**Background**

A company that builds driving simulators and vibration rigs needs a hexapod motion platform: a plate on six powered legs that moves a seat, cockpit or test piece in all six directions. The platform is a mid-priced product. Customers compare prices, but they will pay for smooth motion and safe behaviour. About 40 are needed a year.

**Goals**

- Carry 300 kg, with the centre of mass up to 300 mm above the mounting surface.
- From mid-height, one motion at a time: heave, surge and sway ±100 mm, roll and pitch ±12°, yaw ±20°.
- Reach 450 mm/s in heave and 4 m/s² sideways.
- Hold the load when power fails.
- Stay safe if the motion controller or one drive runs away. Parts may need inspection or replacement afterwards, but the payload must not drop.
- Let two people change a leg on site with hand tools.

**Constraints**

- Parked, the mounting surface is at most 1.1 m above the floor. The machine stands in a clear floor area 1.2 m square and weighs less than 250 kg.
- Payloads bolt to M10 threads on a 100 mm grid. The floor takes M16 anchors.
- Supply is 230 V, with 6 kW of rated drive power in total. Drives and controller stand in a separate cabinet with a two-channel emergency stop.
- No cables may lie loose on the floor between the legs. All connections to the cabinet leave at the rear.
- It is used indoors, in ordinary workshop dust, for several hours a day.
- The maker is a machine shop. It has no foundry and will not pay for casting patterns at this volume. Two fitters build each machine without a crane, so nothing they lift may exceed 50 kg.

The designer's answer:

### What each leg must do

The payload and about 30 kg of platform put 330 × 9.81 / (6 × cos 21°) ≈ 0.58 kN on each leg when parked. Motion and a high centre of mass raise this. I estimate 2.5 kN in the worst permitted pose at rest, and 3.6 kN with 5 m/s² sideways. One leg driven into its end while the others hold is worse: about 20 kN at the joints. All three are estimates to prove on the first machine.

### Six legs in pairs

The lower joints stand in pairs 180 mm apart, 450 mm from the centre. The upper pairs are 116 mm apart, 246 mm out, and turned by 60°. Each leg measures 811 mm between pins when retracted and has 220 mm of stroke. The surface then rises from 963 to 1,195 mm.

| Choice | Taken | Rejected | Why |
|---|---|---|---|
| Motor | in line below the cylinder | beside it, with a belt | saves height that we don't need at 963 mm; adds a belt drive and an 80 mm motor beside the barrel |
| Joints | swivel and cross pin | ball rod ends | legs stand up to 28° off the plate's normal; common rod ends swing about 15° and let the leg spin with its cables |
| Screw lead | 10 mm | 5 mm | 3,000 rpm gives only 250 mm/s; heave needs about 430 along the leg |
| | | 20 mm | the brake would hold 2.2 kN, below the 2.5 needed |
| Plates | aluminium | steel | cut to outline, the base weighs 42 kg in aluminium, 121 in steel |

### Force and speed along the leg

A 1 kW servo drives a 25 × 10 ball screw directly.

- Rated: 2π × 3.18 N m × 0.9 / 10 mm = 1.8 kN.
- Peak: 9.5 N m gives 5.4 kN.
- Brake: 2π × 7 N m / 10 mm = 4.4 kN. A ball screw runs backwards under load, so the brake is essential.
- Speed: 3,000 rpm × 10 mm = 500 mm/s.

Two 7204 angular-contact bearings, back to back, take the thrust. The screw runs up inside the rod, 25 mm in a 28 mm bore; the rod is 40 mm outside. An acetal block on the piston slides in a keyway and stops the piston turning with the screw.

The barrel's 380 mm adds up from 220 of stroke, a 58 piston body, two 40 buffers, 4 of clearance at each, and 7 for the register at each end.

### Two freedoms below, three above

A leg needs two passive freedoms below and three above. Each end has a vertical swivel and a horizontal pin. The third upper freedom is a fork that turns on the rod, between two needle thrust bearings.

Every swivel is the same: a stud in two 30204 taper roller bearings, adjusted by a lock nut. Each 12 mm pin is clamped in its fork and runs in two needle bearings rated at 30 kN together. PTFE washers leave 0.4 mm of end play.

Upright seats have a price. When a leg lines up with its swivel, the joint locks. At mid-height the legs stand asin(292/921) = 18.5° off the axis, so tilt uses up that margin. Seats inclined towards the legs would make this worse. Seats inclined away help, at the price of up to twelve wedges. Tilting 12° about the payload's centre needs only the upper six, as the lower legs stay 13° off their axes; those six go in, and their angle has to be worked out together with the guard's limits and the leg forces.

### Poses that must never be reached

Inside the strokes there are also poses where the linkage loses stiffness, and no end switch can see them. A guard board therefore computes the pose each millisecond from six stroke sensors, independently of the controller. It opens the stop circuit if a leg comes within 7° of a swivel axis, leans beyond 36°, or turns a lower swivel by 40°. It also trips if one of these is less than 0.2 s away.

Beyond each end of stroke a limit switch trips at 2 mm, and the piston meets a polyurethane buffer at 4 mm. The buffer gives 18 mm before metal meets.

### Cables under the floor of the machine

Ten cables come down from each pair of legs. A tray on top of the base would be a step to trip on, so I rout a duct into the 25 mm plate, with a flush cover. Rubber clamps shut its three mouths. Fourteen sockets sit in the rear edge at 34 mm pitch.

### How the pieces are made

| Pieces | Material | Process and what it asks |
|---|---|---|
| Base, top plate | 6061-T6 | routed from one side, outline and seats in one set-up; the base's socket threads are cut from its rear edge |
| Joint seats | C45 | turned; bearing bore and thread together |
| Studs, rod forks | 42CrMo4 | turned and milled, journals ground |
| Cross pins | 16MnCr5 | turned, case-hardened, ground |
| Foot plates, head plates | S235 | milled |
| Tie rods | stainless 303 | turned from bright bar |
| Barrels | 6063-T6 | extruded and drawn; 240 × 0.38 m = 91 m a year carries a die that gives bore, keyway and sensor grooves at once |
| Housings, front caps, pistons | 6061-T6 | turned, then drilled or milled |
| Rods | C45 tube | turned, ground, chromed |
| Guide blocks, tip guides | acetal | milled; turned |
| Swivel covers, spacers, rings, glands, pin caps | free-cutting steel | turned |
| Buffers | polyurethane | cut from tube |
| Duct cover, gasket | 5052-H32, NBR | cut by laser |
| Cable clamps | NBR | moulded |
| Two circuit boards | FR4 | etched and populated |

The foot plate and its two lugs come from one block of about 7.4 kg for a 2 kg part. That wastes steel, but it avoids a weldment that would need machining afterwards.

Motors, couplings, ball screws, bearings, seals, switches, sensors and sockets are bought.

### Building it and changing a leg

1. Assemble the twelve swivels as sealed cartridges in their seats.
2. Build each leg from the screw outwards: piston and rod, housing, barrel, front cap, fork, head plate, motor, tie rods, foot plate.
3. Bolt six joints and the boards to the base, then pin the legs.
4. Lay the cables and close the duct.
5. Hold the legs in a jig and lower the top plate, with its six joints, into the forks. Bevelled cheeks guide the studs in. Then set encoders, switches and guard.

To change a leg, support the platform, unplug the motor, lift the sensors out of their grooves, slip the thick cables out of the foot plate's slits, and draw two pins. The sensors and their leads are threaded out of the cage as the leg comes away.

### Against the brief

| Target | Verdict |
|---|---|
| 300 kg, centre 300 mm up | to be tested; 2.5 kN at the edge of the permitted range exceeds the motor's 1.8 kN rating, so the motor can hold it only briefly; the controller, which isn't in the model, must hand a standing load above 1.8 kN to the brakes and keep the rms force in motion below that |
| Heave ±100 mm | met: ±115 |
| Surge, sway ±100 mm | met: legs between 895 and 957 mm, limits 811 and 1,031 |
| Yaw ±20° | met: legs 902 to 952 mm |
| Roll, pitch ±12° | met about a point 400 mm below the upper pins (15°); **missed** about the payload's centre, where the controller stops at 8° |
| 450 mm/s heave | met: 500 / cos 16.5° = 521 at the slowest height |
| 4 m/s² sideways | to be tested: about 3.6 kN at 5 m/s², against 5.4 peak |
| Holds without power | to be tested: 4.4 kN against 2.5 inside the guard |
| Safe in a runaway | **missed** so far: the guard has only one channel, which can fail unnoticed; its firmware is still to be written; and a leg's end blow overloads the cross pins, which must be made stronger; the whole is then to be tested |
| Height 1.1 m | met: 963 mm, 968 on shims |
| Floor 1.2 m square | met: at most 1,034 mm over the foot plates |
| Under 250 kg | 190 to 210 kg estimated; to be weighed |
| 50 kg lifts | met in assembly: the base is 42 kg even before pocketing, a leg about 20; the base's uncut blank, about 60 kg, and the finished machine need a lift truck |
| M10 grid, M16 anchors | met: 21 threads, with four grid points left out over the joints; six 18 mm floor holes |
| Dust, hours of daily use | to be tested |
| 6 kW, 230 V | met: six 1 kW motors |
| Connections at the rear, clear floor | met: all fourteen sockets in the rear edge; cables run in the duct and loop above the base |
| Leg change by two people | to be tried |
| Mid price | not costed |

Weak spots, of which the guard and the cross pins stay open:

- The brake is sufficient only inside the guard's angles, so safety rests on the guard. It must get a second channel that checks the processor, compares the stroke sensors with the motors' encoders and can open the stop circuit alone; the level it needs under ISO 13849-1 has to be worked out, and the board will cost more.
- Combined moves are scaled down to those angles.
- A 20 kN end blow bends a cross pin with up to 10 kN × 13.7 mm / 170 mm³ ≈ 800 MPa, so pins and studs that have taken one are replaced. But the pin's core yields at roughly 600 MPa, and a broken pin would let go of its leg. It needs a larger diameter or a tougher steel, and then a 20 kN test to show that it holds.
- Only 1.2 mm of metal covers the socket threads. They hold nothing but panel sockets.

Still missing from the model that follows:

- Second guard channel: holds up release.
- Wedges at the six upper seats: hold up release.
- Stronger cross pins: hold up release.

design.py (build123d, millimetres) builds the pieces and their assembly, and ends with product, the parts list, where each made piece names the folder of its shop programs. Its other words: bodies: what moves as one, the first standing still; joins: how the copies of a body hold; joints: a tree, each at 0 in the pose drawn; stops: copies that meet at the end of a range; loops: pins that close a linkage; couples: gears, screws, belts and cables; cables: drawn only; order: each copy with the way it comes from, and how far; show: about six seconds of the product at work; carries: the load of its use; yearly: how many are made in a year; spec: the ratings, loads, sizes and flows of such a product; drives: what moves each axis; tools: tool points with their payload. Part 1 of 3:

FILE: design.py
"""Six-axis Stewart motion platform: six inline servo cylinders between twelve upright swivel joints."""
import math

from build123d import *


# ---------------------------------------------------------------- threads and fits
PITCH = {3: 0.5, 4: 0.7, 5: 0.8, 6: 1, 8: 1.25, 10: 1.5}
CORE = {3: 2.5, 4: 3.3, 5: 4.2, 6: 5, 8: 6.8, 10: 8.5}
CLEAR = {3: 3.4, 4: 4.5, 5: 5.5, 6: 6.6, 8: 9, 10: 11}
COUNTERBORE = {4: (8, 4.5), 6: (11, 6.5), 8: (14, 8.5), 10: (17, 11)}  # across, deep
SPRING_WASHER = {4: 0.9, 6: 1.6}  # DIN 127, pressed flat
COUNTERSINK = {3: 6.72, 4: 8.96}  # ISO 10642
LEAD_IN = 0.5
EDGE_BREAK = 0.3  # on cut edges that a hand or a cable meets
FIT, REGISTER_FIT, PLATE_FIT = 0.04, 0.08, 0.1  # off a spigot that goes into a fine bore, the anodised barrel or a routed plate
BUSH_PRESS, CUP_PRESS, SEAL_PRESS, GROMMET_PRESS = 0.05, 0.03, 0.3, 0.6  # on the diameter

# ---------------------------------------------------------------- layout
PLATE_T = 25
BASE_MARGIN = 65  # round the lower joints
TOP_D = 634
LOWER_HALF, LOWER_OUT = 90, 450  # a pair of joints: half its spacing, and its distance from the centre
UPPER_HALF, UPPER_OUT = 58, 246
PAIRS = (0, 120, 240)
PIN_H = 78  # from a plate's face to the cross pin
LEG_L = 811  # between the pins, retracted
STROKE, TRIP, OVERRUN = 220, 2, 4  # beyond each end of the stroke a limit switch trips, and then the piston meets its buffer
ANCHOR_D, ANCHOR_SINK, ANCHOR_AT = 18, (26, 10.5), (150, -400)  # DIN 7984 M16 floor screws; the base is levelled on 5 mm shims at these
GRID, GRID_R, GRID_M = 100, 285, 10  # tapped holes for the payload

# ---------------------------------------------------------------- swivel joint, z from the plate's face
FLANGE_D, FLANGE_T = 100, 12
SEAT_D, SEAT_H = 60, 46
SEAT_SPIGOT_D, SEAT_SPIGOT_H, SEAT_POCKET_H = 55, 11, 12
SEAT_PCD, SEAT_M, SEAT_SCREWS, SEAT_TAP = 80, 8, 6, 18.5
JOURNAL_D, RACE_D = 20, 47  # ISO 355 30204 and ISO 15 7204 share these
CONE_W, CUP_W, TAPER_W = 14, 12, 15.25
CONE_Z, SPACER_T, CUP_LIP_D = 36, 2.5, 43
SPACER_Z = CONE_Z - TAPER_W - SPACER_T
LOWER_CONE_Z = SPACER_Z - TAPER_W
CUP_TOP_Z, CUP_FLOOR_Z = CONE_Z - TAPER_W + CUP_W, SPACER_Z - CUP_W
RING_M, RING_PITCH = 54, 1.5  # open cover and retainer ring
SPANNER_PCD, SPANNER_D, SPANNER_H = 45, 4, 4
OPEN_COVER_T = 9
CLOSED_COVER_D, CLOSED_COVER_T = 45, 7  # end cover VK 45 x 7
NECK_D, SEAL_D, SEAL_W = 26, 34, 4  # lip seal G 26 x 34 x 4
LOCK_PITCH, LOCK_NUT_D, LOCK_NUT_T = 1, 32, 9.6  # GUK M20 x 1
RELIEF_W = 2
STUD_D, STUD_W = 40, 28
STUD_HEAD_Z, STUD_END_Z = SEAT_H + 1, LOWER_CONE_Z - LOCK_NUT_T - 1
NEEDLE_D, NEEDLE_W = 18, 12  # HN1212
EYE_D = NEEDLE_D - CUP_PRESS  # reamed under size, up to N6: the eye rounds and sizes the drawn cups
WASHER_D, WASHER_T, WASHER_SINK = 24, 1.5, 0.6  # leaves 0.4 of end play between the cheeks

# ---------------------------------------------------------------- forks and cross pins, about the pin
FORK_W, FORK_SLOT = 64, 30.2
FORK_T, FORK_FLOOR, FORK_BASE = 40, 24, 42
LUG_T, LUG_ROOT = 42, 3
PIN_D, PIN_HOLE_D, PIN_SINK = 12, 14, 5
PIN_FIT, PIN_HEAD_D, PIN_HEAD_T, PIN_M, PIN_TAP = 0.005, 13.7, 3, 4, 10.5  # ground to h6
PIN_SLOT_W, PIN_SLOT_H = 1.5, 1.2  # a screwdriver holds the pin while its cap is screwed on
PIN_L = FORK_W - 2 * PIN_SINK - 0.2  # short of the cap, so the screw clamps the pin between the cheeks
PIN_MIDDLE, PIN_GREASE_D = FORK_W / 2 - PIN_SINK, 2  # with the screw out, a gun greases the needles through the pin
SLOT_LEAD_H, SLOT_LEAD_ANGLE = 3.5, 30  # leads the stud and its washers in between the cheeks

# ---------------------------------------------------------------- leg, z from the lower pin, y inward
CAGE_W, CAGE_D, CAGE_T, CAGE_R = 135, 95, 14, 2
FOOT_Z, HEAD_Z = 39, 244
TIE_D, TIE_X, TIE_Y, TIE_M = 13, 115, 75, 6
TIE_L = HEAD_Z - FOOT_Z - CAGE_T
TIE_SPIGOT_D, TIE_SPIGOT_H, TIE_TAP = 9, 3, 14.5
BARREL_W, BARREL_R = 95, 8
HOUSING_L, BARREL_L, CAP_L = 71, 380, 32
HOUSING_Z = HEAD_Z + CAGE_T
BARREL_Z = HOUSING_Z + HOUSING_L
CAP_Z = BARREL_Z + BARREL_L
BOSS_D, BOSS_H = 70, 5
GROOVE_PITCH, GROOVE_W = 28, 9
GROOVE_INNER_W, GROOVE_DEPTH, GROOVE_LIP = 11.6, 6, 2
BORE_D, PORT_SQUARE, PORT_M, PORT_TAP = 80, 72, 10, 23  # ISO 15552 size 80
REGISTER_D, REGISTER_H = 81, 8
KEYWAY_W, KEYWAY_X = 12.3, 44.5  # behind the plain face
VENT_D, VENT_X = 4, -43  # the barrel breathes from its keyway through housing and head plate
BREATHER_X, BREATHER_M, BREATHER_PITCH, BREATHER_L, BREATHER_TAP = -46, 10, 1, 6, 8  # its filter, beside the motor's flange
HEAD_SCREW_X, HEAD_SCREW_Y, HEAD_M, HEAD_TAP = 78, 40, 6, 14.5

# Servo motor, 80 mm frame: pilot 70, four M6 on a 90 circle, shaft 19 x 35 with a 6 mm key
MOTOR_W, MOTOR_L, MOTOR_FLANGE_T, MOTOR_FACE_W = 80, 187, 10, 50
PILOT_D, PILOT_H, MOTOR_PCD, MOTOR_M = 70, 3, 90, 6
SHAFT_D, SHAFT_L, SHAFT_KEY = 19, 35, 6
PLUG_W = 32
POWER_PLUG = [(40, 167), (58, 167), (58, 130), (46, 115), (40, 115)]  # out from the axis, z
ENCODER_PLUG = [(40, 111), (46, 110), (58, 86), (47, 57), (40, 57)]
POWER_PLUG_Z, ENCODER_PLUG_Z, RECEPTACLE, PLUG_GRIP = 148, 86, (20, 24, 7), 0.05

HUB_D, HUB_L, JAW_L, JAW_GAP, JAW_BORE = 40, 17, 14, 16, 22  # jaw coupling size 19
HUB_SCREW_AT, KEY_L = (13, 5.5), 14
MOTOR_HUB_Z = HEAD_Z + SHAFT_L - HUB_L
SCREW_Z = MOTOR_HUB_Z + HUB_L + JAW_GAP
CAVITY_D, ABUTMENT_D, ABUTMENT_L = 50, 42, 7
THRUST_Z, THRUST_W, RETAINER_T = 323, 14, 8
RETAINER_Z = THRUST_Z + 2 * THRUST_W
BUFFER_D, BUFFER_BORE, BUFFER_T, BUFFER_GIVE = 75, 65, 40, 18  # polyurethane, 90 Shore A; metal meets once it has given so much
BUFFER_BOSS_D = 60  # boss and bore guide the buffer, which fills 92 % of the room between them at most
SCREW_D, SCREW_LEAD, SCREW_END_D, SCREW_KEY = 25, 10, 15, 5
NUT_D, NUT_L, NUT_FLANGE_D, NUT_FLANGE_T, NUT_FLATS, NUT_PCD = 40, 62, 62, 12, 48, 51  # DIN 69051 form B
NUT_ANGLES, NUT_M, NUT_TAP = (45, 90, 135, 225, 270, 315), 6, 15
NIPPLE_ANGLE, NIPPLE_M, NIPPLE_L, NIPPLE_SEAT = 67.5, 6, 5.5, 30.5  # the grease hole in the nut's flange
NUT_TURN = 90 - NIPPLE_ANGLE  # so that its nipple faces the barrel's grease port while the leg is parked
GREASE_PORT_D, GREASE_WINDOW_D = 10, 11  # in the barrel's inward face and the piston's skirt

REAR_BUFFER_Z, FRONT_BUFFER_Z = BARREL_Z + REGISTER_H - 1, CAP_Z - REGISTER_H + 1 - BUFFER_T
PISTON_Z = REAR_BUFFER_Z + BUFFER_T + OVERRUN
PISTON_BODY_L = FRONT_BUFFER_Z - OVERRUN - STROKE - PISTON_Z
PISTON_D, PISTON_L, PISTON_HUB_D, SKIRT_D, SKIRT_L, PISTON_VENT_D, PISTON_VENT_R = 79, 88, 50, 63, 19, 5.5, 28.2
BAND_Z, BAND_W, BAND_T, BAND_GROOVE_D = (2, 51), 4, 1.55, 76.7
MAGNET_Z, MAGNET_W, MAGNET_GROOVE_D = 22, 25, 75.6  # magnetised along the leg; its ends lie either side of the guide block
BLOCK_Z, BLOCK_L, BLOCK_W, BLOCK_X, BLOCK_PITCH, BLOCK_M, BLOCK_TAP = 34.5, 28, 12, 34, 14, 4, 8
BLOCK_T = KEYWAY_X - BLOCK_X - 0.3
NUT_Z = PISTON_Z + SKIRT_L - NUT_FLANGE_T
GREASE_Z = NUT_Z + NUT_FLANGE_T / 2
TIP_Z, TIP_GUIDE_L, TIP_L, CLIP_GROOVE_D, CLIP_T = 692, 10, 14, 12, 1.3  # DIN 6799

ROD_D = 40
ROD_FIT = 0.1  # as ground: the chrome takes 0.03 of it
ROD_BORE, ROD_M, ROD_PITCH, ROD_THREAD_L, ROD_RELIEF_W = 28, 38, 1.5, 18, 3
ROD_VENT_D, ROD_VENT_Z = 3, 21  # stays behind the bush at full stroke
ROD_Z, ROD_TOP_Z = PISTON_Z + PISTON_L - ROD_THREAD_L, 754
HOOK_D, HOOK_H, HOOK_Z = 4, 2.5, 750  # a DIN 1810 B hook spanner holds the rod here, outside the wiper
BUSH_D, BUSH_L, BUSH_Z, WIPER_D = 50, 25, 4, 48
GLAND_M, GLAND_THREAD_L, GLAND_HEAD_L, GLAND_FLATS = 30, 10, 14, 36
SPIN_BORE, SPIN_D, SPIN_W, SPIN_WASHER_T = 15, 28, 5.75, 1  # AXK 1528 between an AS and an LS washer, C0 36 kN
STEM_D, STEM_FIT, STEM_NUT_D, STEM_NUT_T = 22, 0.03, 24, 8.6  # GUK M15 x 1
STEM_BUSH_D, STEM_BUSH_L, STEM_SEAL_D, STEM_SEAL_W = 17, 12, 30, 4
GLAND_Z, GLAND_L, GLAND_WEB = ROD_TOP_Z - GLAND_THREAD_L, GLAND_THREAD_L + GLAND_HEAD_L, STEM_BUSH_L + 1.5  # a thrust bearing lies on each side of the web
SPIN_Z, COLLAR_Z = GLAND_Z - SPIN_W, GLAND_Z + GLAND_WEB + SPIN_W
SWITCH_L, SWITCH_WINDOW = 30, MAGNET_W + 3  # set by the encoder's count; open from its trip to 8 mm past the metal stop
SWITCH_BEYOND = TRIP + SWITCH_WINDOW / 2
MAGNET_AT = PISTON_Z + MAGNET_Z + MAGNET_W / 2
SWITCH_AT = [(-GROOVE_PITCH / 2, MAGNET_AT - SWITCH_BEYOND), (GROOVE_PITCH / 2, MAGNET_AT + STROKE + SWITCH_BEYOND)]
SENSOR_L, SENSOR_AT = 269, (GROOVE_PITCH / 2, MAGNET_AT + STROKE / 2)  # in a groove of the inward face; it reads 256 mm of the magnet's way

# ---------------------------------------------------------------- pose guard
# Within the strokes lie poses where the linkage is singular, or a leg lines up with a swivel and locks its joint. The guard board keeps the platform
# from both, without the controller or the encoders: each millisecond it solves the pose from the six stroke sensors, and it opens the stop circuit
# if a joint is outside these angles, or at its present speed will be within the time that a stop needs.
GUARD_LEAN, GUARD_SWIVEL, GUARD_AHEAD = (7, 36), 40, 0.2  # a leg off each of its swivels' axes; a lower swivel off its middle; seconds
TILT_BELOW = 400  # the platform tilts about a point so far under the upper pins, which keeps the legs furthest from both swivels' axes

# ---------------------------------------------------------------- wiring
POWER_D, ENCODER_D, LEAD_D = 8, 6, 3
GROMMET_D, GROMMET_LIP_D, GROMMET_LIP_T, LEAD_PCD = 12, 14, 1.5, 4.2
POWER_AT, ENCODER_AT, LEAD_AT = (-48, -20), (48, -20), (56, 0)
SLIT_W = 8.5  # the motor's cables slip sideways out of the foot plate, plugs and all; the switches pass through their holes
DUCT_FLOOR, DUCT_HALF, DUCT_R, HUB_HALF, HUB_Y = 4, 42, 11, 66, -130
PIT_FROM, PIT_TO, PIT_HALF, DRAIN_D, DRAIN_Y = 215, 305, 95, 8, (-285, 100)  # each arm's open mouth and the duct drain under the base
NECK_HALF, NECK_Y, BAY_HALF, BAY_WALL, RIB_X, RIB_W, RIB_Y = 114, 180, 236, 14, 34, 10, 130
COVER_T, COVER_L, COVER_R, LEDGE, REAR_LEDGE, COVER_M, COVER_TAP = 2.5, 211, 6, 14, 11, 3, 6.5
GASKET_T, GASKET_SQUEEZE, GASKET_HOLE_D = 1, 0.2, 4
LEDGE_Z = PLATE_T - COVER_T - GASKET_T + GASKET_SQUEEZE
CLAMP_Y, CLAMP_W, CLAMP_H, CLAMP_SQUEEZE = -190, 12, 9, 0.1  # it squeezes each cable by a tenth
CABLE_Z = DUCT_FLOOR + CLAMP_H
LANES = {-1: dict(power=-33, encoder=-22, leads=(-14, -4), guard=-9), 1: dict(power=8, encoder=35, leads=(17, 27), guard=22)}  # at the clamp
PLUG_LANES = {-1: (-12, -4), 1: (4, 12)}  # the leads at the limit board
SOCKET_PITCH, SOCKET_Z, SOCKET_M, SOCKET_THREAD_PITCH, SOCKET_L = 34, 12.5, 16, 1.5, 18  # 15 mm for the fingers between two plugs
BOARD_FLATS, BOARD_T, BOARD_Z, BOARD_M, BOARD_HOLE_D, BOARD_BOSS_D = 68, 1.6, 6, 3, 3.2, 7
BOARD_HOLES = [(-23, -14), (23, -14), (0, 17)]
GUARD_W, GUARD_L, GUARD_Y, GUARD_PLUG_PITCH = 54, 80, 240, 8.4  # the guard board lies between the bay's ribs
GUARD_HOLES = [(0, -22), (0, 26)]
EARTH_AT, EARTH_Z, EARTH_M, EARTH_BOSS_D = (68, 300), 10, 4, 10


# ================================================================ places
def around(x, y, angle, z=0):
    """A point of the front pair, carried round to another pair."""
    return Vector(x, y, z).rotate(Axis.Z, angle)


# Legs 1 to 6 run anticlockwise from the front right one: the side in its lower pair, and that pair's angle.
LEG_SIDES = [(1, 0), (-1, 120), (1, 120), (-1, 240), (1, 240), (-1, 0)]
LOWER_XY = [around(side * LOWER_HALF, -LOWER_OUT, angle) for side, angle in LEG_SIDES]
UPPER_XY = [around(-side * UPPER_HALF, -UPPER_OUT, angle + side * 60) for side, angle in LEG_SIDES]
RISE = math.sqrt(LEG_L ** 2 - (UPPER_XY[0] - LOWER_XY[0]).length ** 2)
TOP_Z = PLATE_T + 2 * PIN_H + RISE
UP = Vector(0, 0, 1)
LOWER_PINS = [p + UP * (PLATE_T + PIN_H) for p in LOWER_XY]
UPPER_PINS = [p + UP * (TOP_Z - PIN_H) for p in UPPER_XY]
LEGS = [Plane(a, (b - a).cross(UP), b - a) for a, b in zip(LOWER_PINS, UPPER_PINS)]
STUDS = [Plane(leg.origin - UP * PIN_H, leg.x_dir, UP) for leg in LEGS] + [Plane(b + UP * PIN_H, leg.x_dir, -UP) for b, leg in zip(UPPER_PINS, LEGS)]
SEATS = [Plane(stud.origin, (1, 0, 0), stud.z_dir) for stud in STUDS]
PINS = [Plane(at, leg.z_dir, leg.x_dir) for pins in (LOWER_PINS, UPPER_PINS) for at, leg in zip(pins, LEGS)]
REAR_Y = LOWER_XY[2].Y + BASE_MARGIN


def rectangle(width, depth):
    return [(x * width / 2, y * depth / 2) for x, y in ((1, 1), (-1, 1), (-1, -1), (1, -1))]


def circle(diameter, angles):
    return [(diameter / 2 * math.cos(math.radians(a)), diameter / 2 * math.sin(math.radians(a))) for a in angles]


def flat(point):
    return point.X, point.Y


SEAT_HOLES = circle(SEAT_PCD, range(0, 360, 360 // SEAT_SCREWS))
SPANNER_HOLES = circle(SPANNER_PCD, (0, 180))
TIE_HOLES = rectangle(TIE_X, TIE_Y)
PORT_HOLES = rectangle(PORT_SQUARE, PORT_SQUARE)
HEAD_HOLES = rectangle(HEAD_SCREW_X, HEAD_SCREW_Y)
MOTOR_HOLES = circle(MOTOR_PCD, range(45, 360, 90))
NUT_HOLES = circle(NUT_PCD, [angle + NUT_TURN for angle in NUT_ANGLES])
PISTON_VENT = circle(2 * PISTON_VENT_R, [NUT_TURN])
LEAD_HOLES = circle(LEAD_PCD, (-120, 120, 0))  # two limit switches and the stroke sensor
BLOCK_HOLES = [(-BLOCK_PITCH / 2, 0), (BLOCK_PITCH / 2, 0)]
ANCHOR_HOLES = [flat(around(side * ANCHOR_AT[0], ANCHOR_AT[1], angle)) for side, angle in LEG_SIDES]
GRID_HOLES = [(x, y) for x in range(-2 * GRID, 3 * GRID, GRID) for y in range(-2 * GRID, 3 * GRID, GRID)
              if math.hypot(x, y) < GRID_R and all((Vector(x, y) - p).length > FLANGE_D / 2 + GRID_M for p in UPPER_XY)]
BOARD_BOSSES = [*BOARD_HOLES, *[(x, y + GUARD_Y) for x, y in GUARD_HOLES]]
DRAIN_HOLES = [*[flat(around(0, DRAIN_Y[0], angle)) for angle in PAIRS], (0, DRAIN_Y[1])]
ARM_LEDGE_X, ARM_END_Y, WALL_Y = DUCT_HALF + LEDGE / 2, LEDGE / 2 - COVER_L, REAR_Y - BAY_WALL
LEDGE_HOLES = [(side * x, y) for side in (1, -1) for x, y in [
    (ARM_LEDGE_X, ARM_END_Y), (ARM_LEDGE_X, -140), (HUB_HALF + LEDGE / 2, -50), flat(around(-ARM_LEDGE_X, -140, 120)),
    flat(around(-ARM_LEDGE_X, ARM_END_Y, 120)), flat(around(ARM_LEDGE_X, ARM_END_Y, 120)), (NECK_HALF + LEDGE / 2, 160), (NECK_HALF + 70, NECK_Y + 60),
    (BAY_HALF + LEDGE / 2, 310), (6 * SOCKET_PITCH, WALL_Y + 4.5), (3 * SOCKET_PITCH, WALL_Y + 4.5), (RIB_X, 150), (RIB_X, 245), (RIB_X, 340)]]
LIMIT_X, GUARD_X = SOCKET_PITCH / 2, -SOCKET_PITCH / 2
SOCKET_X = {side * k: side * SOCKET_PITCH * (k + 0.5) for side in (1, -1) for k in range(1, 7)}
ALL_SOCKETS_X = sorted([LIMIT_X, GUARD_X, *SOCKET_X.values()])
# The socket numbers, from the middle, of each leg's power and encoder cable.
LEG_SOCKETS = [(1, 2), (3, 4), (5, 6), (-6, -5), (-4, -3), (-2, -1)]
GUARD_PLUGS_X = [rank * GUARD_PLUG_PITCH for rank in (0.5, 1.5, 2.5, -2.5, -1.5, -0.5)]  # of each leg's stroke sensor


# ================================================================ features
BELOW = (Align.CENTER, Align.CENTER, Align.MAX)
ABOVE = (Align.CENTER, Align.CENTER, Align.MIN)


def outline(corners):
    """(radius, z) round a half section whose corners are (diameter, z) or (diameter, z, chamfer)."""
    points = [Vector(corner[0] / 2, corner[1]) for corner in corners]
    result = []
    for k, corner in enumerate(corners):
        if len(corner) == 2:
            result.append(points[k])
        else:
            result += [points[k] + (points[(k + step) % len(points)] - points[k]).normalized() * corner[2] for step in (-1, 1)]
    return [flat(p) for p in result]


def half_section(corners):
    with BuildSketch(Plane.XZ) as sketch:
        Polygon(*outline(corners), align=None)
    return sketch.sketch


def ring_section(outside, inside, length, edge=0.3):
    return [(outside, 0, edge), (outside, length, edge), (inside, length, edge), (inside, 0, edge)]


def underside(z):
    return Plane((0, 0, z), (1, 0, 0), (0, 0, -1))


def seen_from_below(points):
    return [(x, -y) for x, y in points]


def edges_at(part, *levels):
    return [edge for z in levels for face in part.faces().filter_by(Plane.XY).filter_by_position(Axis.Z, z - 0.01, z + 0.01) for edge in face.edges()]


def hole(diameter, depth):
    Cylinder(diameter / 2, depth, align=BELOW, mode=Mode.SUBTRACT)


def sink(diameter, mouth):
    Cone(diameter / 2, mouth / 2, (mouth - diameter) / 2, align=BELOW, mode=Mode.SUBTRACT)


def break_mouth(diameter):
    sink(diameter, diameter + 2 * EDGE_BREAK)


def seat_hole(diameter, depth):
    hole(diameter, depth)
    sink(diameter, diameter + 2 * LEAD_IN)


def core_depth(size, depth):
    return depth + 2 * PITCH[size]


def tapped(size, depth):
    hole(size, depth)
    hole(CORE[size], core_depth(size, depth))


def counterbored(size, through):
    hole(CLEAR[size], through)
    hole(*COUNTERBORE[size])


def pin_holes():
    """The reamed eye through both cheeks of a fork, sunk at each end for the pin's head and cap."""
    with Locations(Plane.YZ.offset(FORK_W / 2), Plane.YZ.offset(-FORK_W / 2).reverse()):
        hole(PIN_D, FORK_W / 2)
        hole(PIN_HOLE_D, PIN_SINK)


def slot_lead_in(crown):
    """Bevels the inner edge of both cheeks at a fork's crown, which lies at this z."""
    foot, flare = crown - math.copysign(SLOT_LEAD_H, crown), SLOT_LEAD_H * math.tan(math.radians(SLOT_LEAD_ANGLE))
    with BuildSketch(Plane.XZ) as sketch:
        Polygon((FORK_SLOT / 2, foot), (FORK_SLOT / 2 + flare, crown), (-FORK_SLOT / 2 - flare, crown), (-FORK_SLOT / 2, foot), align=None)
    extrude(sketch.sketch, abs(crown), both=True, mode=Mode.SUBTRACT)


def relief(size, pitch):
    return round(size - 1.6 * pitch, 1)


# ================================================================ plates
def base_outline():
    with BuildSketch() as sketch:
        Polygon(*map(flat, LOWER_XY), align=None)
        offset(amount=BASE_MARGIN)
    return sketch.sketch


def duct_outline(grow, arm_end, rear, radius):
    """Three arms from the pairs of legs, which meet in a hub and open into the bay behind the sockets. arm_end: the corners of an arm's right half."""
    half, hub, neck, bay = DUCT_HALF + grow, HUB_HALF + grow, NECK_HALF + grow, BAY_HALF + grow
    slope, across = math.tan(math.radians(30)), half / math.cos(math.radians(30))
    hub_y, neck_y = HUB_Y - grow * math.tan(math.radians(15)), NECK_Y - grow * math.tan(math.radians(22.5))
    rear_arm = [flat(around(x, y, 120)) for x, y in [*[(-x, y) for x, y in reversed(arm_end)], *arm_end]]
    right = [*arm_end, (half, hub_y), (hub, hub_y + (hub - half) / slope), (hub, hub * slope - across), *rear_arm,
             (neck, neck * slope + across), (neck, neck_y), (bay, neck_y + bay - neck), (bay, rear)]
    with BuildSketch() as sketch:
        Polygon(*right, *[(-x, y) for x, y in reversed(right)], align=None)
        fillet(sketch.vertices(), radius)
    return sketch.sketch


def duct_floor():
    with BuildSketch() as sketch:
        add(duct_outline(0, [(PIT_HALF, -PIT_TO), (DUCT_HALF, -PIT_FROM)], WALL_Y, DUCT_R))
        with Locations((-RIB_X, WALL_Y), (RIB_X, WALL_Y)):
            SlotOverall(2 * (WALL_Y - RIB_Y), RIB_W, rotation=90, mode=Mode.SUBTRACT)
        fillet([v for v in sketch.vertices() if abs(v.Y - WALL_Y) < 0.01 and abs(v.X) < RIB_X + RIB_W], DUCT_R)
    return sketch.sketch


def cover_outline(play):
    return duct_outline(LEDGE + play, [(DUCT_HALF + LEDGE + play, -COVER_L - play)], WALL_Y + REAR_LEDGE + play, COVER_R)


def clamp_outline(press):
    with BuildSketch() as sketch:
        SlotCenterToCenter(2 * DUCT_HALF, CLAMP_W + press)
    return sketch.sketch


def seat_pockets(centres):
    with Locations(*centres):
        seat_hole(SEAT_SPIGOT_D, SEAT_POCKET_H)
        with Locations(*SEAT_HOLES):
            tapped(SEAT_M, SEAT_TAP)


def make_base_plate():
    with BuildPart() as part:
        extrude(base_outline(), PLATE_T)
        # cable duct with a rebate for its cover
        extrude(Pos(0, 0, DUCT_FLOOR) * duct_floor(), PLATE_T, mode=Mode.SUBTRACT)
        extrude(Pos(0, 0, LEDGE_Z) * cover_outline(0.4), PLATE_T, mode=Mode.SUBTRACT)
        chamfer(edges_at(part, 0, PLATE_T), EDGE_BREAK)
        with Locations((0, 0, PLATE_T)):
            seat_pockets(LOWER_XY)
            with Locations(*ANCHOR_HOLES):
                hole(ANCHOR_D, PLATE_T)
                seat_hole(*ANCHOR_SINK)
        # beds for the cable clamps, threads for the cover, and drains
        for angle in PAIRS:
            extrude(Rot(0, 0, angle) * Pos(0, CLAMP_Y, DUCT_FLOOR) * clamp_outline(0), PLATE_T, mode=Mode.SUBTRACT)
        with Locations((0, 0, LEDGE_Z)), Locations(*LEDGE_HOLES):
            tapped(COVER_M, COVER_TAP)
        with Locations((0, 0, DUCT_FLOOR)), Locations(*DRAIN_HOLES):
            hole(DRAIN_D, DUCT_FLOOR)
        for places, size in ((ANCHOR_HOLES, ANCHOR_D), (DRAIN_HOLES, DRAIN_D)):
            with Locations(underside(0)), Locations(*seen_from_below(places)):
                break_mouth(size)
        # bosses for the two boards and the earth screw
        for places, top, boss, size in ((BOARD_BOSSES, BOARD_Z, BOARD_BOSS_D, BOARD_M), ([EARTH_AT], EARTH_Z, EARTH_BOSS_D, EARTH_M)):
            with Locations((0, 0, top)), Locations(*places):
                Cylinder(boss / 2, top - DUCT_FLOOR, align=BELOW)
                hole(size, top)
        # M16 x 1.5 threads for the sockets
        with Locations(*[Plane((x, REAR_Y, SOCKET_Z), z_dir=(0, 1, 0)) for x in ALL_SOCKETS_X]):
            hole(SOCKET_M, BAY_WALL + DUCT_R)
    return part.part


def make_top_plate():
    with BuildPart() as part:
        Cylinder(TOP_D / 2, PLATE_T, align=ABOVE)
        chamfer(edges_at(part, 0, PLATE_T), EDGE_BREAK)
        with Locations(underside(0)):
            seat_pockets(seen_from_below(map(flat, UPPER_XY)))
        with Locations((0, 0, PLATE_T)), Locations(*GRID_HOLES):
            hole(GRID_M, PLATE_T)
            break_mouth(GRID_M)
        with Locations(underside(0)), Locations(*seen_from_below(GRID_HOLES)):
            break_mouth(GRID_M)
    return part.part


def make_duct_cover():
    with BuildPart() as part:
        extrude(cover_outline(0), COVER_T)
        chamfer(edges_at(part, 0, COVER_T), EDGE_BREAK)
        with Locations((0, 0, COVER_T)), Locations(*LEDGE_HOLES):
            hole(CLEAR[COVER_M], COVER_T)
            sink(CLEAR[COVER_M], COUNTERSINK[COVER_M])
    return part.part


def make_duct_gasket():
    with BuildPart() as part:
        extrude(cover_outline(0), GASKET_T)
        with Locations((0, 0, GASKET_T)), Locations(*LEDGE_HOLES):
            hole(GASKET_HOLE_D, GASKET_T)
    return part.part


def clamp_holes():
    with BuildSketch(Plane.XZ) as sketch:
        for lane in LANES.values():
            for x, cable in ((lane["power"], POWER_D), (lane["encoder"], ENCODER_D), *[(x, LEAD_D) for x in (*lane["leads"], lane["guard"])]):
                with Locations((x, 0)):
                    Circle((1 - CLAMP_SQUEEZE) * cable / 2)
    return sketch.sketch


def make_cable_clamp():  # two of these, face to face under the cover, grip a pair's ten cables and shut their arm of the duct
    with BuildPart() as part:
        extrude(clamp_outline(SEAL_PRESS), -CLAMP_H)
        extrude(clamp_holes(), CLAMP_W, both=True, mode=Mode.SUBTRACT)
    return part.part


def make_limit_board():
    with BuildPart() as part:
        with BuildSketch():
            RegularPolygon(BOARD_FLATS / 2, 6, major_radius=False)
            with Locations(*BOARD_HOLES):
                Circle(BOARD_HOLE_D / 2, mode=Mode.SUBTRACT)
        extrude(amount=BOARD_T)
    return part.part


def make_guard_board():
    with BuildPart() as part:
        with BuildSketch():
            Rectangle(GUARD_W, GUARD_L)
            with Locations(*GUARD_HOLES):
                Circle(BOARD_HOLE_D / 2, mode=Mode.SUBTRACT)
        extrude(amount=BOARD_T)
    return part.part


# ================================================================ swivel joint
SEAT = [(SEAT_SPIGOT_D - PLATE_FIT, -SEAT_SPIGOT_H, LEAD_IN), (SEAT_SPIGOT_D - PLATE_FIT, 0), (FLANGE_D, 0, LEAD_IN), (FLANGE_D, FLANGE_T, LEAD_IN),
        (SEAT_D, FLANGE_T), (SEAT_D, SEAT_H, LEAD_IN), (RING_M, SEAT_H), (RING_M, CONE_Z), (RACE_D, CONE_Z, LEAD_IN),
        (RACE_D, CUP_FLOOR_Z), (CUP_LIP_D, CUP_FLOOR_Z), (CUP_LIP_D, CLOSED_COVER_T - SEAT_SPIGOT_H),
        (CLOSED_COVER_D, CLOSED_COVER_T - SEAT_SPIGOT_H), (CLOSED_COVER_D, -SEAT_SPIGOT_H, LEAD_IN)]


def make_joint_seat():
    with BuildPart() as part:
        revolve(half_section(SEAT), Axis.Z)
        with Locations((0, 0, FLANGE_T)), Locations(*SEAT_HOLES):
            counterbored(SEAT_M, FLANGE_T)
    return part.part


def locked_journal(size, end, nut_face, shoulder, fit=0):
    """A journal with its fine thread at the lower end, and the relief that the lock nut's face lies over."""
    groove = relief(size, LOCK_PITCH)
    return [(size, end, 0.8), (size, nut_face - RELIEF_W / 2), (groove, nut_face - RELIEF_W / 2), (groove, nut_face + RELIEF_W / 2),
            (size - fit, nut_face + RELIEF_W / 2, 0.3), (size - fit, shoulder)]


STUD = [(0, STUD_END_Z), *locked_journal(JOURNAL_D, STUD_END_Z, LOWER_CONE_Z, CONE_Z), (NECK_D, CONE_Z, LEAD_IN), (NECK_D, STUD_HEAD_Z),
        (STUD_D, STUD_HEAD_Z, LEAD_IN), (STUD_D, PIN_H), (0, PIN_H)]


def make_swivel_stud():
    with BuildPart() as part:
        revolve(half_section(STUD), Axis.Z)
        with Locations((0, 0, PIN_H)):
            Sphere(STUD_D / 2, arc_size1=0, align=ABOVE)
        with Locations(*[Plane((side * STUD_W / 2, 0, PIN_H), (0, 0, 1), (side, 0, 0)) for side in (1, -1)]):
            Box(2 * STUD_D, STUD_D, STUD_D, align=ABOVE, mode=Mode.SUBTRACT)
            hole(WASHER_D + 0.2, WASHER_SINK)
            with Locations((0, 0, -WASHER_SINK)):
                seat_hole(EYE_D, STUD_W / 2)
    return part.part


SPACER = ring_section(RACE_D - 0.1, 40, SPACER_T)
OPEN_COVER_Z = SEAT_H - OPEN_COVER_T
OPEN_COVER = [(RACE_D - 0.4, CUP_TOP_Z, 0.3), (RACE_D - 0.4, OPEN_COVER_Z), (RING_M, OPEN_COVER_Z, 1), (RING_M, SEAT_H, 1),
              (NECK_D + 1, SEAT_H, 0.3), (NECK_D + 1, OPEN_COVER_Z + SEAL_W), (SEAL_D, OPEN_COVER_Z + SEAL_W),
              (SEAL_D, OPEN_COVER_Z, LEAD_IN), (CUP_LIP_D + 0.5, OPEN_COVER_Z), (CUP_LIP_D + 0.5, CUP_TOP_Z)]


def make_bearing_spacer():
    with BuildPart() as part:
        revolve(half_section(SPACER), Axis.Z)
    return part.part


def make_open_cover():
    with BuildPart() as part:
        revolve(half_section(OPEN_COVER), Axis.Z)
        with Locations((0, 0, SEAT_H)), Locations(*SPANNER_HOLES):
            hole(SPANNER_D, SPANNER_H)
    return part.part


CROSS_PIN = [(0, -PIN_HEAD_T), (PIN_HEAD_D, -PIN_HEAD_T, 0.3), (PIN_HEAD_D, 0), (PIN_D - 0.6, 0), (PIN_D - 0.6, RELIEF_W),
             (PIN_D - PIN_FIT, RELIEF_W), (PIN_D - PIN_FIT, PIN_L, 0.8), (0, PIN_L)]
PIN_CAP = [(PIN_HEAD_D, 0, 0.3), (PIN_HEAD_D, PIN_HEAD_T, 0.3), (CLEAR[PIN_M], PIN_HEAD_T), (CLEAR[PIN_M], 0)]


def make_cross_pin():
    with BuildPart() as part:
        revolve(half_section(CROSS_PIN), Axis.Z)
        with Locations((0, 0, PIN_L)):
            tapped(PIN_M, PIN_TAP)
            hole(CORE[PIN_M], PIN_L - PIN_MIDDLE + PIN_GREASE_D)
        with Locations(Plane((0, PIN_D / 2, PIN_MIDDLE), z_dir=(0, 1, 0))):  # square to the load
            hole(PIN_GREASE_D, PIN_D / 2)
        with Locations((0, 0, -PIN_HEAD_T)):
            Box(PIN_HEAD_D + 1, PIN_SLOT_W, PIN_SLOT_H, align=ABOVE, mode=Mode.SUBTRACT)
    return part.part


def make_pin_cap():
    with BuildPart() as part:
        revolve(half_section(PIN_CAP), Axis.Z)
        with Locations((0, 0, PIN_HEAD_T)):
            sink(CLEAR[PIN_M], COUNTERSINK[PIN_M])
    return part.part


# ================================================================ motor cage
def cage_outline():
    with BuildSketch() as sketch:
        RectangleRounded(CAGE_W, CAGE_D, CAGE_R)
    return sketch.sketch


def tie_rod_holes():
    with Locations(*TIE_HOLES):
        hole(CLEAR[TIE_M], CAGE_T)
        seat_hole(TIE_SPIGOT_D, TIE_SPIGOT_H + 0.5)


def make_foot_plate():
    with BuildPart() as part:
        extrude(Pos(0, 0, FOOT_Z) * cage_outline(), CAGE_T)
        chamfer(edges_at(part, FOOT_Z, FOOT_Z + CAGE_T), EDGE_BREAK)
        with BuildSketch(Plane.YZ.offset(FORK_SLOT / 2), Plane.YZ.offset(-FORK_W / 2)):
            Circle(LUG_T / 2)
            Rectangle(LUG_T, FOOT_Z, align=(Align.CENTER, Align.MIN))
        extrude(amount=(FORK_W - FORK_SLOT) / 2)
        roots = [e for e in part.edges().filter_by_position(Axis.Z, FOOT_Z - 0.01, FOOT_Z + 0.01) if abs(e.center().Y) < LUG_T and abs(e.center().X) < FORK_W]
        fillet(roots, LUG_ROOT)
        slot_lead_in(-LUG_T / 2)
        pin_holes()
        with Locations((0, 0, FOOT_Z + CAGE_T)):
            tie_rod_holes()
            with Locations(POWER_AT, ENCODER_AT, LEAD_AT):
                seat_hole(GROMMET_D, CAGE_T)
            with Locations(*[(x + math.copysign(CAGE_W / 2, x), y) for x, y in (POWER_AT, ENCODER_AT)]):
                Box(CAGE_W, SLIT_W, CAGE_T, align=BELOW, mode=Mode.SUBTRACT)
    return part.part


def make_head_plate():
    with BuildPart() as part:
        extrude(cage_outline(), CAGE_T)
        with Locations(underside(0)):
            seat_hole(PILOT_D, CAGE_T)
            tie_rod_holes()
            with Locations(*HEAD_HOLES):
                counterbored(HEAD_M, CAGE_T)
            with Locations(*MOTOR_HOLES):
                hole(MOTOR_M, CAGE_T)
            with Locations((BREATHER_X, 0)):
                hole(BREATHER_M, BREATHER_TAP)
                hole(BREATHER_M - BREATHER_PITCH, BREATHER_TAP + 2 * BREATHER_PITCH)
        with Locations((0, 0, CAGE_T)):
            with Locations((VENT_X, 0)):
                hole(VENT_D, CAGE_T - BREATHER_TAP)
            sink(PILOT_D, PILOT_D + 2 * LEAD_IN)
            with Locations(LEAD_AT):
                seat_hole(GROMMET_D, CAGE_T)
    return part.part


TIE_ROD = [(0, -TIE_SPIGOT_H), (TIE_SPIGOT_D - 0.1, -TIE_SPIGOT_H, 0.3), (TIE_SPIGOT_D - 0.1, 0), (TIE_D, 0), (TIE_D, TIE_L),
           (TIE_SPIGOT_D - 0.1, TIE_L), (TIE_SPIGOT_D - 0.1, TIE_L + TIE_SPIGOT_H, 0.3), (0, TIE_L + TIE_SPIGOT_H)]


def make_tie_rod():
    with BuildPart() as part:
        revolve(half_section(TIE_ROD), Axis.Z)
        with Locations(underside(-TIE_SPIGOT_H), (0, 0, TIE_L + TIE_SPIGOT_H)):
            tapped(TIE_M, TIE_TAP)
    return part.part


# ================================================================ cylinder
SQUARE_CORNERS_D = 130  # a circle just outside the barrel's corners


def barrel_square(start, length):
    with BuildPart() as part:
        with BuildSketch(Plane.XY.offset(start)):
            RectangleRounded(BARREL_W, BARREL_W, BARREL_R)
        extrude(amount=length)
    return part.part


def buffer_boss(seat, way):
    """From a buffer's seat to its boss, over the low cone that centres it. way: where along z the buffer stands."""
    foot = BUFFER_BORE - 0.2
    return [(foot, seat), (foot, seat + way), (BUFFER_BOSS_D, seat + way * (1 + (foot - BUFFER_BOSS_D) / 2))]


HOUSING_TOP = RETAINER_Z + RETAINER_T - HOUSING_Z
HOUSING = [(PILOT_D - FIT, -PILOT_H, LEAD_IN), (PILOT_D - FIT, 0), (SQUARE_CORNERS_D, 0), (SQUARE_CORNERS_D, HOUSING_L),
           (REGISTER_D - REGISTER_FIT, HOUSING_L), (REGISTER_D - REGISTER_FIT, REAR_BUFFER_Z - HOUSING_Z, LEAD_IN),
           *buffer_boss(REAR_BUFFER_Z - HOUSING_Z, 1), (BUFFER_BOSS_D, HOUSING_TOP, LEAD_IN),
           (RING_M, HOUSING_TOP), (RING_M, RETAINER_Z - HOUSING_Z), (RACE_D, RETAINER_Z - HOUSING_Z, LEAD_IN), (RACE_D, THRUST_Z - HOUSING_Z),
           (ABUTMENT_D, THRUST_Z - HOUSING_Z), (ABUTMENT_D, THRUST_Z - HOUSING_Z - ABUTMENT_L),
           (CAVITY_D, THRUST_Z - HOUSING_Z - ABUTMENT_L), (CAVITY_D, -PILOT_H, LEAD_IN)]  # inside and spigots


def make_bearing_housing():
    with BuildPart() as part:
        revolve(half_section(HOUSING), Axis.Z)
        add(barrel_square(-PILOT_H, HOUSING_TOP + PILOT_H), mode=Mode.INTERSECT)
        with Locations(underside(0)):
            with Locations(*PORT_HOLES):
                counterbored(PORT_M, HOUSING_L)
            with Locations(*HEAD_HOLES):
                tapped(HEAD_M, HEAD_TAP)
            with Locations((VENT_X, 0)):
                hole(VENT_D, HOUSING_L)
    return part.part


RETAINER = [(RACE_D - 0.4, 0), (RACE_D - 0.4, 1), (RING_M, 1, 1), (RING_M, RETAINER_T, 1),
            (SCREW_D + 2, RETAINER_T, 0.3), (SCREW_D + 2, 1), (ABUTMENT_D, 1), (ABUTMENT_D, 0)]


def make_retainer_ring():
    with BuildPart() as part:
        revolve(half_section(RETAINER), Axis.Z)
        with Locations((0, 0, RETAINER_T)), Locations(*SPANNER_HOLES):
            hole(SPANNER_D, SPANNER_H)
    return part.part


def barrel_section():
    """The extrusion, drawn over a mandrel to H11 as cylinder tube is: two switch grooves in three faces, and the piston's keyway behind the fourth."""
    with BuildSketch() as sketch:
        RectangleRounded(BARREL_W, BARREL_W, BARREL_R)
        Circle(BORE_D / 2, mode=Mode.SUBTRACT)
        Rectangle(KEYWAY_X, KEYWAY_W, align=(Align.MAX, Align.CENTER), mode=Mode.SUBTRACT)
        with Locations(*PORT_HOLES):
            Circle(CORE[PORT_M] / 2, mode=Mode.SUBTRACT)
        with PolarLocations(BARREL_W / 2 - GROOVE_DEPTH, 3, -90, 270), GridLocations(0, GROOVE_PITCH, 1, 2):
            Rectangle(GROOVE_DEPTH, GROOVE_W, align=(Align.MIN, Align.CENTER), mode=Mode.SUBTRACT)
            Rectangle(GROOVE_DEPTH - GROOVE_LIP, GROOVE_INNER_W, align=(Align.MIN, Align.CENTER), mode=Mode.SUBTRACT)
    return sketch.sketch


def make_barrel():
    with BuildPart() as part:
        extrude(barrel_section(), BARREL_L)
        with Locations(underside(0), (0, 0, BARREL_L)):
            seat_hole(REGISTER_D, REGISTER_H)
            with Locations((0, 0, -REGISTER_H)):
                sink(BORE_D, REGISTER_D)
            with Locations(*PORT_HOLES):
                hole(PORT_M, PORT_TAP)
        with Locations(Plane((0, BARREL_W / 2, GREASE_Z - BARREL_Z), z_dir=(0, 1, 0))):
            hole(GREASE_PORT_D, BARREL_W / 2)
    return part.part


CAP_BUFFER_Z = FRONT_BUFFER_Z + BUFFER_T - CAP_Z
CAP_BOTTOM = CAP_BUFFER_Z - BUFFER_T + BUFFER_GIVE
CAP = [(BUFFER_BOSS_D, CAP_BOTTOM, LEAD_IN), *reversed(buffer_boss(CAP_BUFFER_Z, -1)),
       (REGISTER_D - REGISTER_FIT, CAP_BUFFER_Z, LEAD_IN), (REGISTER_D - REGISTER_FIT, 0), (SQUARE_CORNERS_D, 0), (SQUARE_CORNERS_D, CAP_L), (BOSS_D, CAP_L),
       (BOSS_D, CAP_L + BOSS_H, LEAD_IN), (WIPER_D, CAP_L + BOSS_H, LEAD_IN), (WIPER_D, CAP_L), (ROD_D + 1, CAP_L), (ROD_D + 1, BUSH_Z + BUSH_L),
       (BUSH_D, BUSH_Z + BUSH_L), (BUSH_D, BUSH_Z, LEAD_IN), (PISTON_HUB_D + 2, BUSH_Z), (PISTON_HUB_D + 2, CAP_BOTTOM, LEAD_IN)]  # inside and spigot


def make_front_cap():
    with BuildPart() as part:
        revolve(half_section(CAP), Axis.Z)
        add(barrel_square(CAP_BOTTOM, CAP_L + BOSS_H - CAP_BOTTOM), mode=Mode.INTERSECT)
        chamfer([edge for edge in edges_at(part, CAP_L) if not edge.is_closed], EDGE_BREAK)
        with Locations((0, 0, CAP_L)), Locations(*PORT_HOLES):
            counterbored(PORT_M, CAP_L)
    return part.part


def make_buffer():
    with BuildPart() as part:
        Cylinder(BUFFER_D / 2, BUFFER_T, align=ABOVE)
        Hole(BUFFER_BORE / 2)
    return part.part


# ================================================================ piston and rod
PISTON_GROOVES = [(BAND_GROOVE_D, BAND_Z[0], BAND_W + 0.2), (MAGNET_GROOVE_D, MAGNET_Z, MAGNET_W + 0.2), (BAND_GROOVE_D, BAND_Z[1], BAND_W + 0.2)]
PISTON = [(PISTON_D, 0, LEAD_IN),
          *[corner for floor, z, width in PISTON_GROOVES for corner in ((PISTON_D, z), (floor, z), (floor, z + width), (PISTON_D, z + width))],
          (PISTON_D, PISTON_BODY_L, LEAD_IN), (PISTON_HUB_D, PISTON_BODY_L), (PISTON_HUB_D, PISTON_L, 1), (ROD_M, PISTON_L),
          (ROD_M, PISTON_L - ROD_THREAD_L), (NUT_D, PISTON_L - ROD_THREAD_L), (NUT_D, SKIRT_L, LEAD_IN), (SKIRT_D, SKIRT_L), (SKIRT_D, 0, LEAD_IN)]
BLOCK_BED = Plane((-BLOCK_X, 0, BLOCK_Z), (0, 0, 1), (-1, 0, 0))


def block_outline(play):
    with BuildSketch() as sketch:
        SlotOverall(BLOCK_L - play, BLOCK_W - play)
    return sketch.sketch


def make_piston():
    with BuildPart() as part:
        revolve(half_section(PISTON), Axis.Z)
        with Locations(underside(SKIRT_L)):
            with Locations(*seen_from_below(NUT_HOLES)):
                tapped(NUT_M, NUT_TAP)
            with Locations(*seen_from_below(PISTON_VENT)):
                hole(PISTON_VENT_D, PISTON_BODY_L - SKIRT_L)
        with Locations(Plane((0, PISTON_D / 2, GREASE_Z - PISTON_Z), z_dir=(0, 1, 0))):
            hole(GREASE_WINDOW_D, PISTON_D / 2)
        extrude(BLOCK_BED * block_outline(0), BLOCK_T, mode=Mode.SUBTRACT)
        with Locations(BLOCK_BED), Locations(*BLOCK_HOLES):
            tapped(BLOCK_M, BLOCK_TAP)
    return part.part


def make_guide_block():  # takes the screw's torque into the barrel's keyway
    with BuildPart() as part:
        extrude(block_outline(0.1), BLOCK_T)
        with Locations((0, 0, BLOCK_T)), Locations(*BLOCK_HOLES):
            counterbored(BLOCK_M, BLOCK_T)
    return part.part


ROD_L, ROD_MOUTH_L, GLAND_CORE = ROD_TOP_Z - ROD_Z, GLAND_THREAD_L + RELIEF_W + 0.5, GLAND_M - 1.08 * LOCK_PITCH

ROD = [(ROD_M, 0, 1.2), (ROD_M, ROD_THREAD_L - ROD_RELIEF_W), (relief(ROD_M, ROD_PITCH), ROD_THREAD_L - ROD_RELIEF_W), (relief(ROD_M, ROD_PITCH), ROD_THREAD_L),
       (ROD_D - ROD_FIT, ROD_THREAD_L), (ROD_D - ROD_FIT, ROD_L, LEAD_IN), (GLAND_M, ROD_L), (GLAND_M, ROD_L - ROD_MOUTH_L),
       (GLAND_CORE, ROD_L - ROD_MOUTH_L), (GLAND_CORE, SPIN_Z - 1 - ROD_Z), (ROD_BORE, SPIN_Z - 1 - ROD_Z), (ROD_BORE, 0, 1)]  # ends and inside


def make_rod():
    with BuildPart() as part:
        revolve(half_section(ROD), Axis.Z)
        with Locations(Plane((ROD_D / 2, 0, ROD_VENT_Z), z_dir=(1, 0, 0))):
            hole(ROD_VENT_D, ROD_D / 2)
        with Locations(Plane((0, ROD_D / 2, HOOK_Z - ROD_Z), z_dir=(0, 1, 0))):
            hole(HOOK_D, HOOK_H)
            with Locations((0, 0, -HOOK_H)):
                Cone(0, HOOK_D / 2, 0.3 * HOOK_D, align=BELOW, mode=Mode.SUBTRACT)
    return part.part


TIP_GUIDE = ring_section(ROD_BORE - 0.5, SCREW_END_D + 0.1, TIP_GUIDE_L - 0.3, LEAD_IN)


def make_tip_guide():
    with BuildPart() as part:
        revolve(half_section(TIP_GUIDE), Axis.Z)
    return part.part


GLAND = [(GLAND_M, 0, 0.8), (GLAND_M, GLAND_THREAD_L - RELIEF_W), (relief(GLAND_M, LOCK_PITCH), GLAND_THREAD_L - RELIEF_W),
         (relief(GLAND_M, LOCK_PITCH), GLAND_THREAD_L), (ROD_D - ROD_FIT, GLAND_THREAD_L, 0.3), (ROD_D - ROD_FIT, GLAND_L, LEAD_IN),
         (STEM_SEAL_D, GLAND_L, LEAD_IN), (STEM_SEAL_D, GLAND_L - STEM_SEAL_W), (SPIN_D, GLAND_L - STEM_SEAL_W), (SPIN_D, GLAND_WEB),
         (SPIN_BORE + 1, GLAND_WEB), (SPIN_BORE + 1, GLAND_WEB - 1), (STEM_BUSH_D, GLAND_WEB - 1), (STEM_BUSH_D, 0, LEAD_IN)]  # thread and inside


def make_rod_gland():
    with BuildPart() as part:
        revolve(half_section(GLAND), Axis.Z)
        with Locations((0, 0, GLAND_L)), GridLocations(GLAND_FLATS + ROD_D, 0, 2, 1):  # spanner flats
            Box(ROD_D, ROD_D, GLAND_HEAD_L, align=BELOW, mode=Mode.SUBTRACT)
    return part.part


STEM_END = SPIN_Z - STEM_NUT_T - 1 - LEG_L
STEM = [(0, STEM_END), *locked_journal(SPIN_BORE, STEM_END, SPIN_Z - LEG_L, COLLAR_Z - LEG_L, STEM_FIT), (STEM_D, COLLAR_Z - LEG_L, LEAD_IN),
        (STEM_D, -FORK_BASE), (0, -FORK_BASE)]


def make_rod_fork():
    with BuildPart() as part:
        with BuildSketch(Plane.YZ):
            Circle(FORK_T / 2)
            Rectangle(FORK_T, FORK_BASE, align=(Align.CENTER, Align.MAX))
        extrude(amount=FORK_W / 2, both=True)
        Box(FORK_SLOT, FORK_T, 2 * FORK_FLOOR, mode=Mode.SUBTRACT)
        slot_lead_in(FORK_T / 2)
        pin_holes()
        revolve(half_section(STEM), Axis.Z)
    return part.part


# ================================================================ bought parts
def make_turned(corners):
    with BuildPart() as part:
        revolve(half_section(corners), Axis.Z)
    return part.part


def make_cap_screw(size, length, washer=0):
    """ISO 4762; with a washer, the spring washer is captive under its head and takes up part of the length."""
    head, key = {3: (5.5, 2.5), 4: (7, 3), 5: (8.5, 4), 6: (10, 5), 8: (13, 6), 10: (16, 8)}[size]
    under = [(head, 0), (head, washer, 0.3), (head - 1, washer)] if washer else []
    with BuildPart() as part:
        revolve(half_section([(0, washer - length), (size, washer - length, min(0.12 * size, 0.6)), (size, 0), *under, (head, washer + 0.1 * bool(washer)),
                              (head, washer + size, 0.09 * size), (0, washer + size)]), Axis.Z)
        with BuildSketch(Plane.XY.offset(washer + size)):
            RegularPolygon(key / 2, 6, major_radius=False)
        extrude(amount=-0.55 * size, mode=Mode.SUBTRACT)
    return part.part


def make_flat_screw(size, length):
    """ISO 10642."""
    head = COUNTERSINK[size]
    with BuildPart() as part:
        revolve(half_section([(0, -length), (size, -length, 0.1 * size), (size, (size - head) / 2), (head, 0), (0, 0)]), Axis.Z)
        with BuildSketch():
            RegularPolygon({3: 2, 4: 2.5}[size] / 2, 6, major_radius=False)
        extrude(amount=-0.44 * size, mode=Mode.SUBTRACT)
    return part.part


def make_lock_nut(size, outside, thickness):
    with BuildPart() as part:
        revolve(half_section([(outside, 0, 1), (outside, thickness, 2), (size, thickness), (size, 0)]), Axis.Z)
        with PolarLocations(outside / 2, 4):
            Box(4, 4, thickness, align=ABOVE, mode=Mode.SUBTRACT)
    return part.part


def make_taper_bearing():
    """The cup, and the cone with its rollers, standing on the cone's back face."""
    front, track = TAPER_W - CUP_W, 37.5
    cup = [(RACE_D, front, 0.6), (RACE_D, TAPER_W, 0.6), (track, TAPER_W), (CUP_LIP_D, front)]
    rollers_end = CUP_LIP_D - (CUP_LIP_D - track) * (CONE_W - 1 - front) / CUP_W
    cone = [(31, 0), (33, front - 1), (CUP_LIP_D - 0.06, front), (rollers_end - 0.06, CONE_W - 1), (27, CONE_W), (JOURNAL_D, CONE_W, 0.6), (JOURNAL_D, 0, 0.6)]
    return make_turned(cup), make_turned(cone)


def make_angular_bearing():
    """The outer ring, and the inner ring with its row of balls, standing on the outer ring's back face; the seals are left out"""
    def row(play):
        return [(38, 3 - play), (41.5 + play, 5), (41.5 + play, THRUST_W - 5), (40, THRUST_W - 3 + play)]

    return (make_turned([(RACE_D, 0, LEAD_IN), (RACE_D, THRUST_W, LEAD_IN), (40, THRUST_W), *reversed(row(0.04)), (38, 0)]),
            make_turned([(27, 0), (27, 3), *row(0), (30, THRUST_W - 3), (30, THRUST_W), (JOURNAL_D, THRUST_W, LEAD_IN), (JOURNAL_D, 0, LEAD_IN)]))


def make_needle_thrust_bearing():
    """The thin washer that lies on the gland, and the needle cage with the thick washer that turns with the stem."""
    outside, race = SPIN_D - 0.2, SPIN_WASHER_T - 0.02
    return (make_turned([(outside, 0), (outside, race), (SPIN_BORE + 0.1, race), (SPIN_BORE + 0.1, 0)]),
            make_turned([(outside, SPIN_WASHER_T), (outside, SPIN_W, 0.3), (SPIN_BORE, SPIN_W), (SPIN_BORE, SPIN_WASHER_T)]))


def make_lip_seal(shaft, outside, width):
    rim, lip = outside + SEAL_PRESS, shaft - 1.2
    return make_turned([(rim, 0, 0.4), (rim, width, 0.4), (shaft + 1.5, width), (lip, 0.6 * width), (lip, 0.4 * width), (shaft + 1.5, 0)])


def make_closed_cover():
    rim, wall = CLOSED_COVER_D + SEAL_PRESS, 1.5
    return make_turned([(0, 0), (rim, 0, 0.4), (rim, CLOSED_COVER_T, LEAD_IN), (rim - 2 * wall, CLOSED_COVER_T), (rim - 2 * wall, wall), (0, wall)])


def make_band(groove, width):
    return make_turned([(groove + 2 * BAND_T, 0), (groove + 2 * BAND_T, width), (groove, width), (groove, 0)])


def make_magnet_band():
    with BuildPart() as part:
        add(make_band(MAGNET_GROOVE_D, MAGNET_W))
        Box(PISTON_D, BLOCK_W + 1, MAGNET_W, align=(Align.MAX, Align.CENTER, Align.MIN), mode=Mode.SUBTRACT)
    return part.part


def make_tip_clip():
    with BuildPart() as part:
        with BuildSketch():
            Circle(11.5)
            Circle(CLIP_GROOVE_D / 2, mode=Mode.SUBTRACT)
            Rectangle(12, 0.85 * CLIP_GROOVE_D, align=(Align.MIN, Align.CENTER), mode=Mode.SUBTRACT)
        extrude(amount=CLIP_T)
    return part.part


def key_bed(shaft, key, z):
    """The floor of a DIN 6885 keyseat, on the shaft's -x side."""
    return Plane((0.6 * key - shaft / 2, 0, z), (0, 0, 1), (-1, 0, 0))


def make_key(size):
    with BuildPart() as part:
        with BuildSketch():
            SlotOverall(KEY_L, size)
        extrude(amount=size)
    return part.part


def rotor_section(play):
    """Shaft, bearing seats, magnets, brake disc and encoder disc, down from the motor's face."""
    steps = [(25, PILOT_H + play, -22), (44, -22 + play, -112), (17, -112 - play, -134), (60, -134 + play, -140), (12, -140 - play, -168), (36, -168 + play, -171)]
    return [(0, steps[-1][2] - play), *[corner for d, top, bottom in reversed(steps) for corner in ((d + 2 * play, bottom + (play if d < 30 else -play)), (d + 2 * play, top))]]


def receptacle(z, less=0):
    """The keyed shroud of a socket on the motor's outward face."""
    with BuildPart() as part:
        with BuildSketch(Plane.XZ.offset(MOTOR_W / 2)) as sketch:
            with Locations((0, z - HEAD_Z)):
                Rectangle(RECEPTACLE[0] - less, RECEPTACLE[1] - less)
            chamfer(sketch.vertices().group_by(Axis.Y)[-1], 4)
        extrude(amount=RECEPTACLE[2])
    return part.part
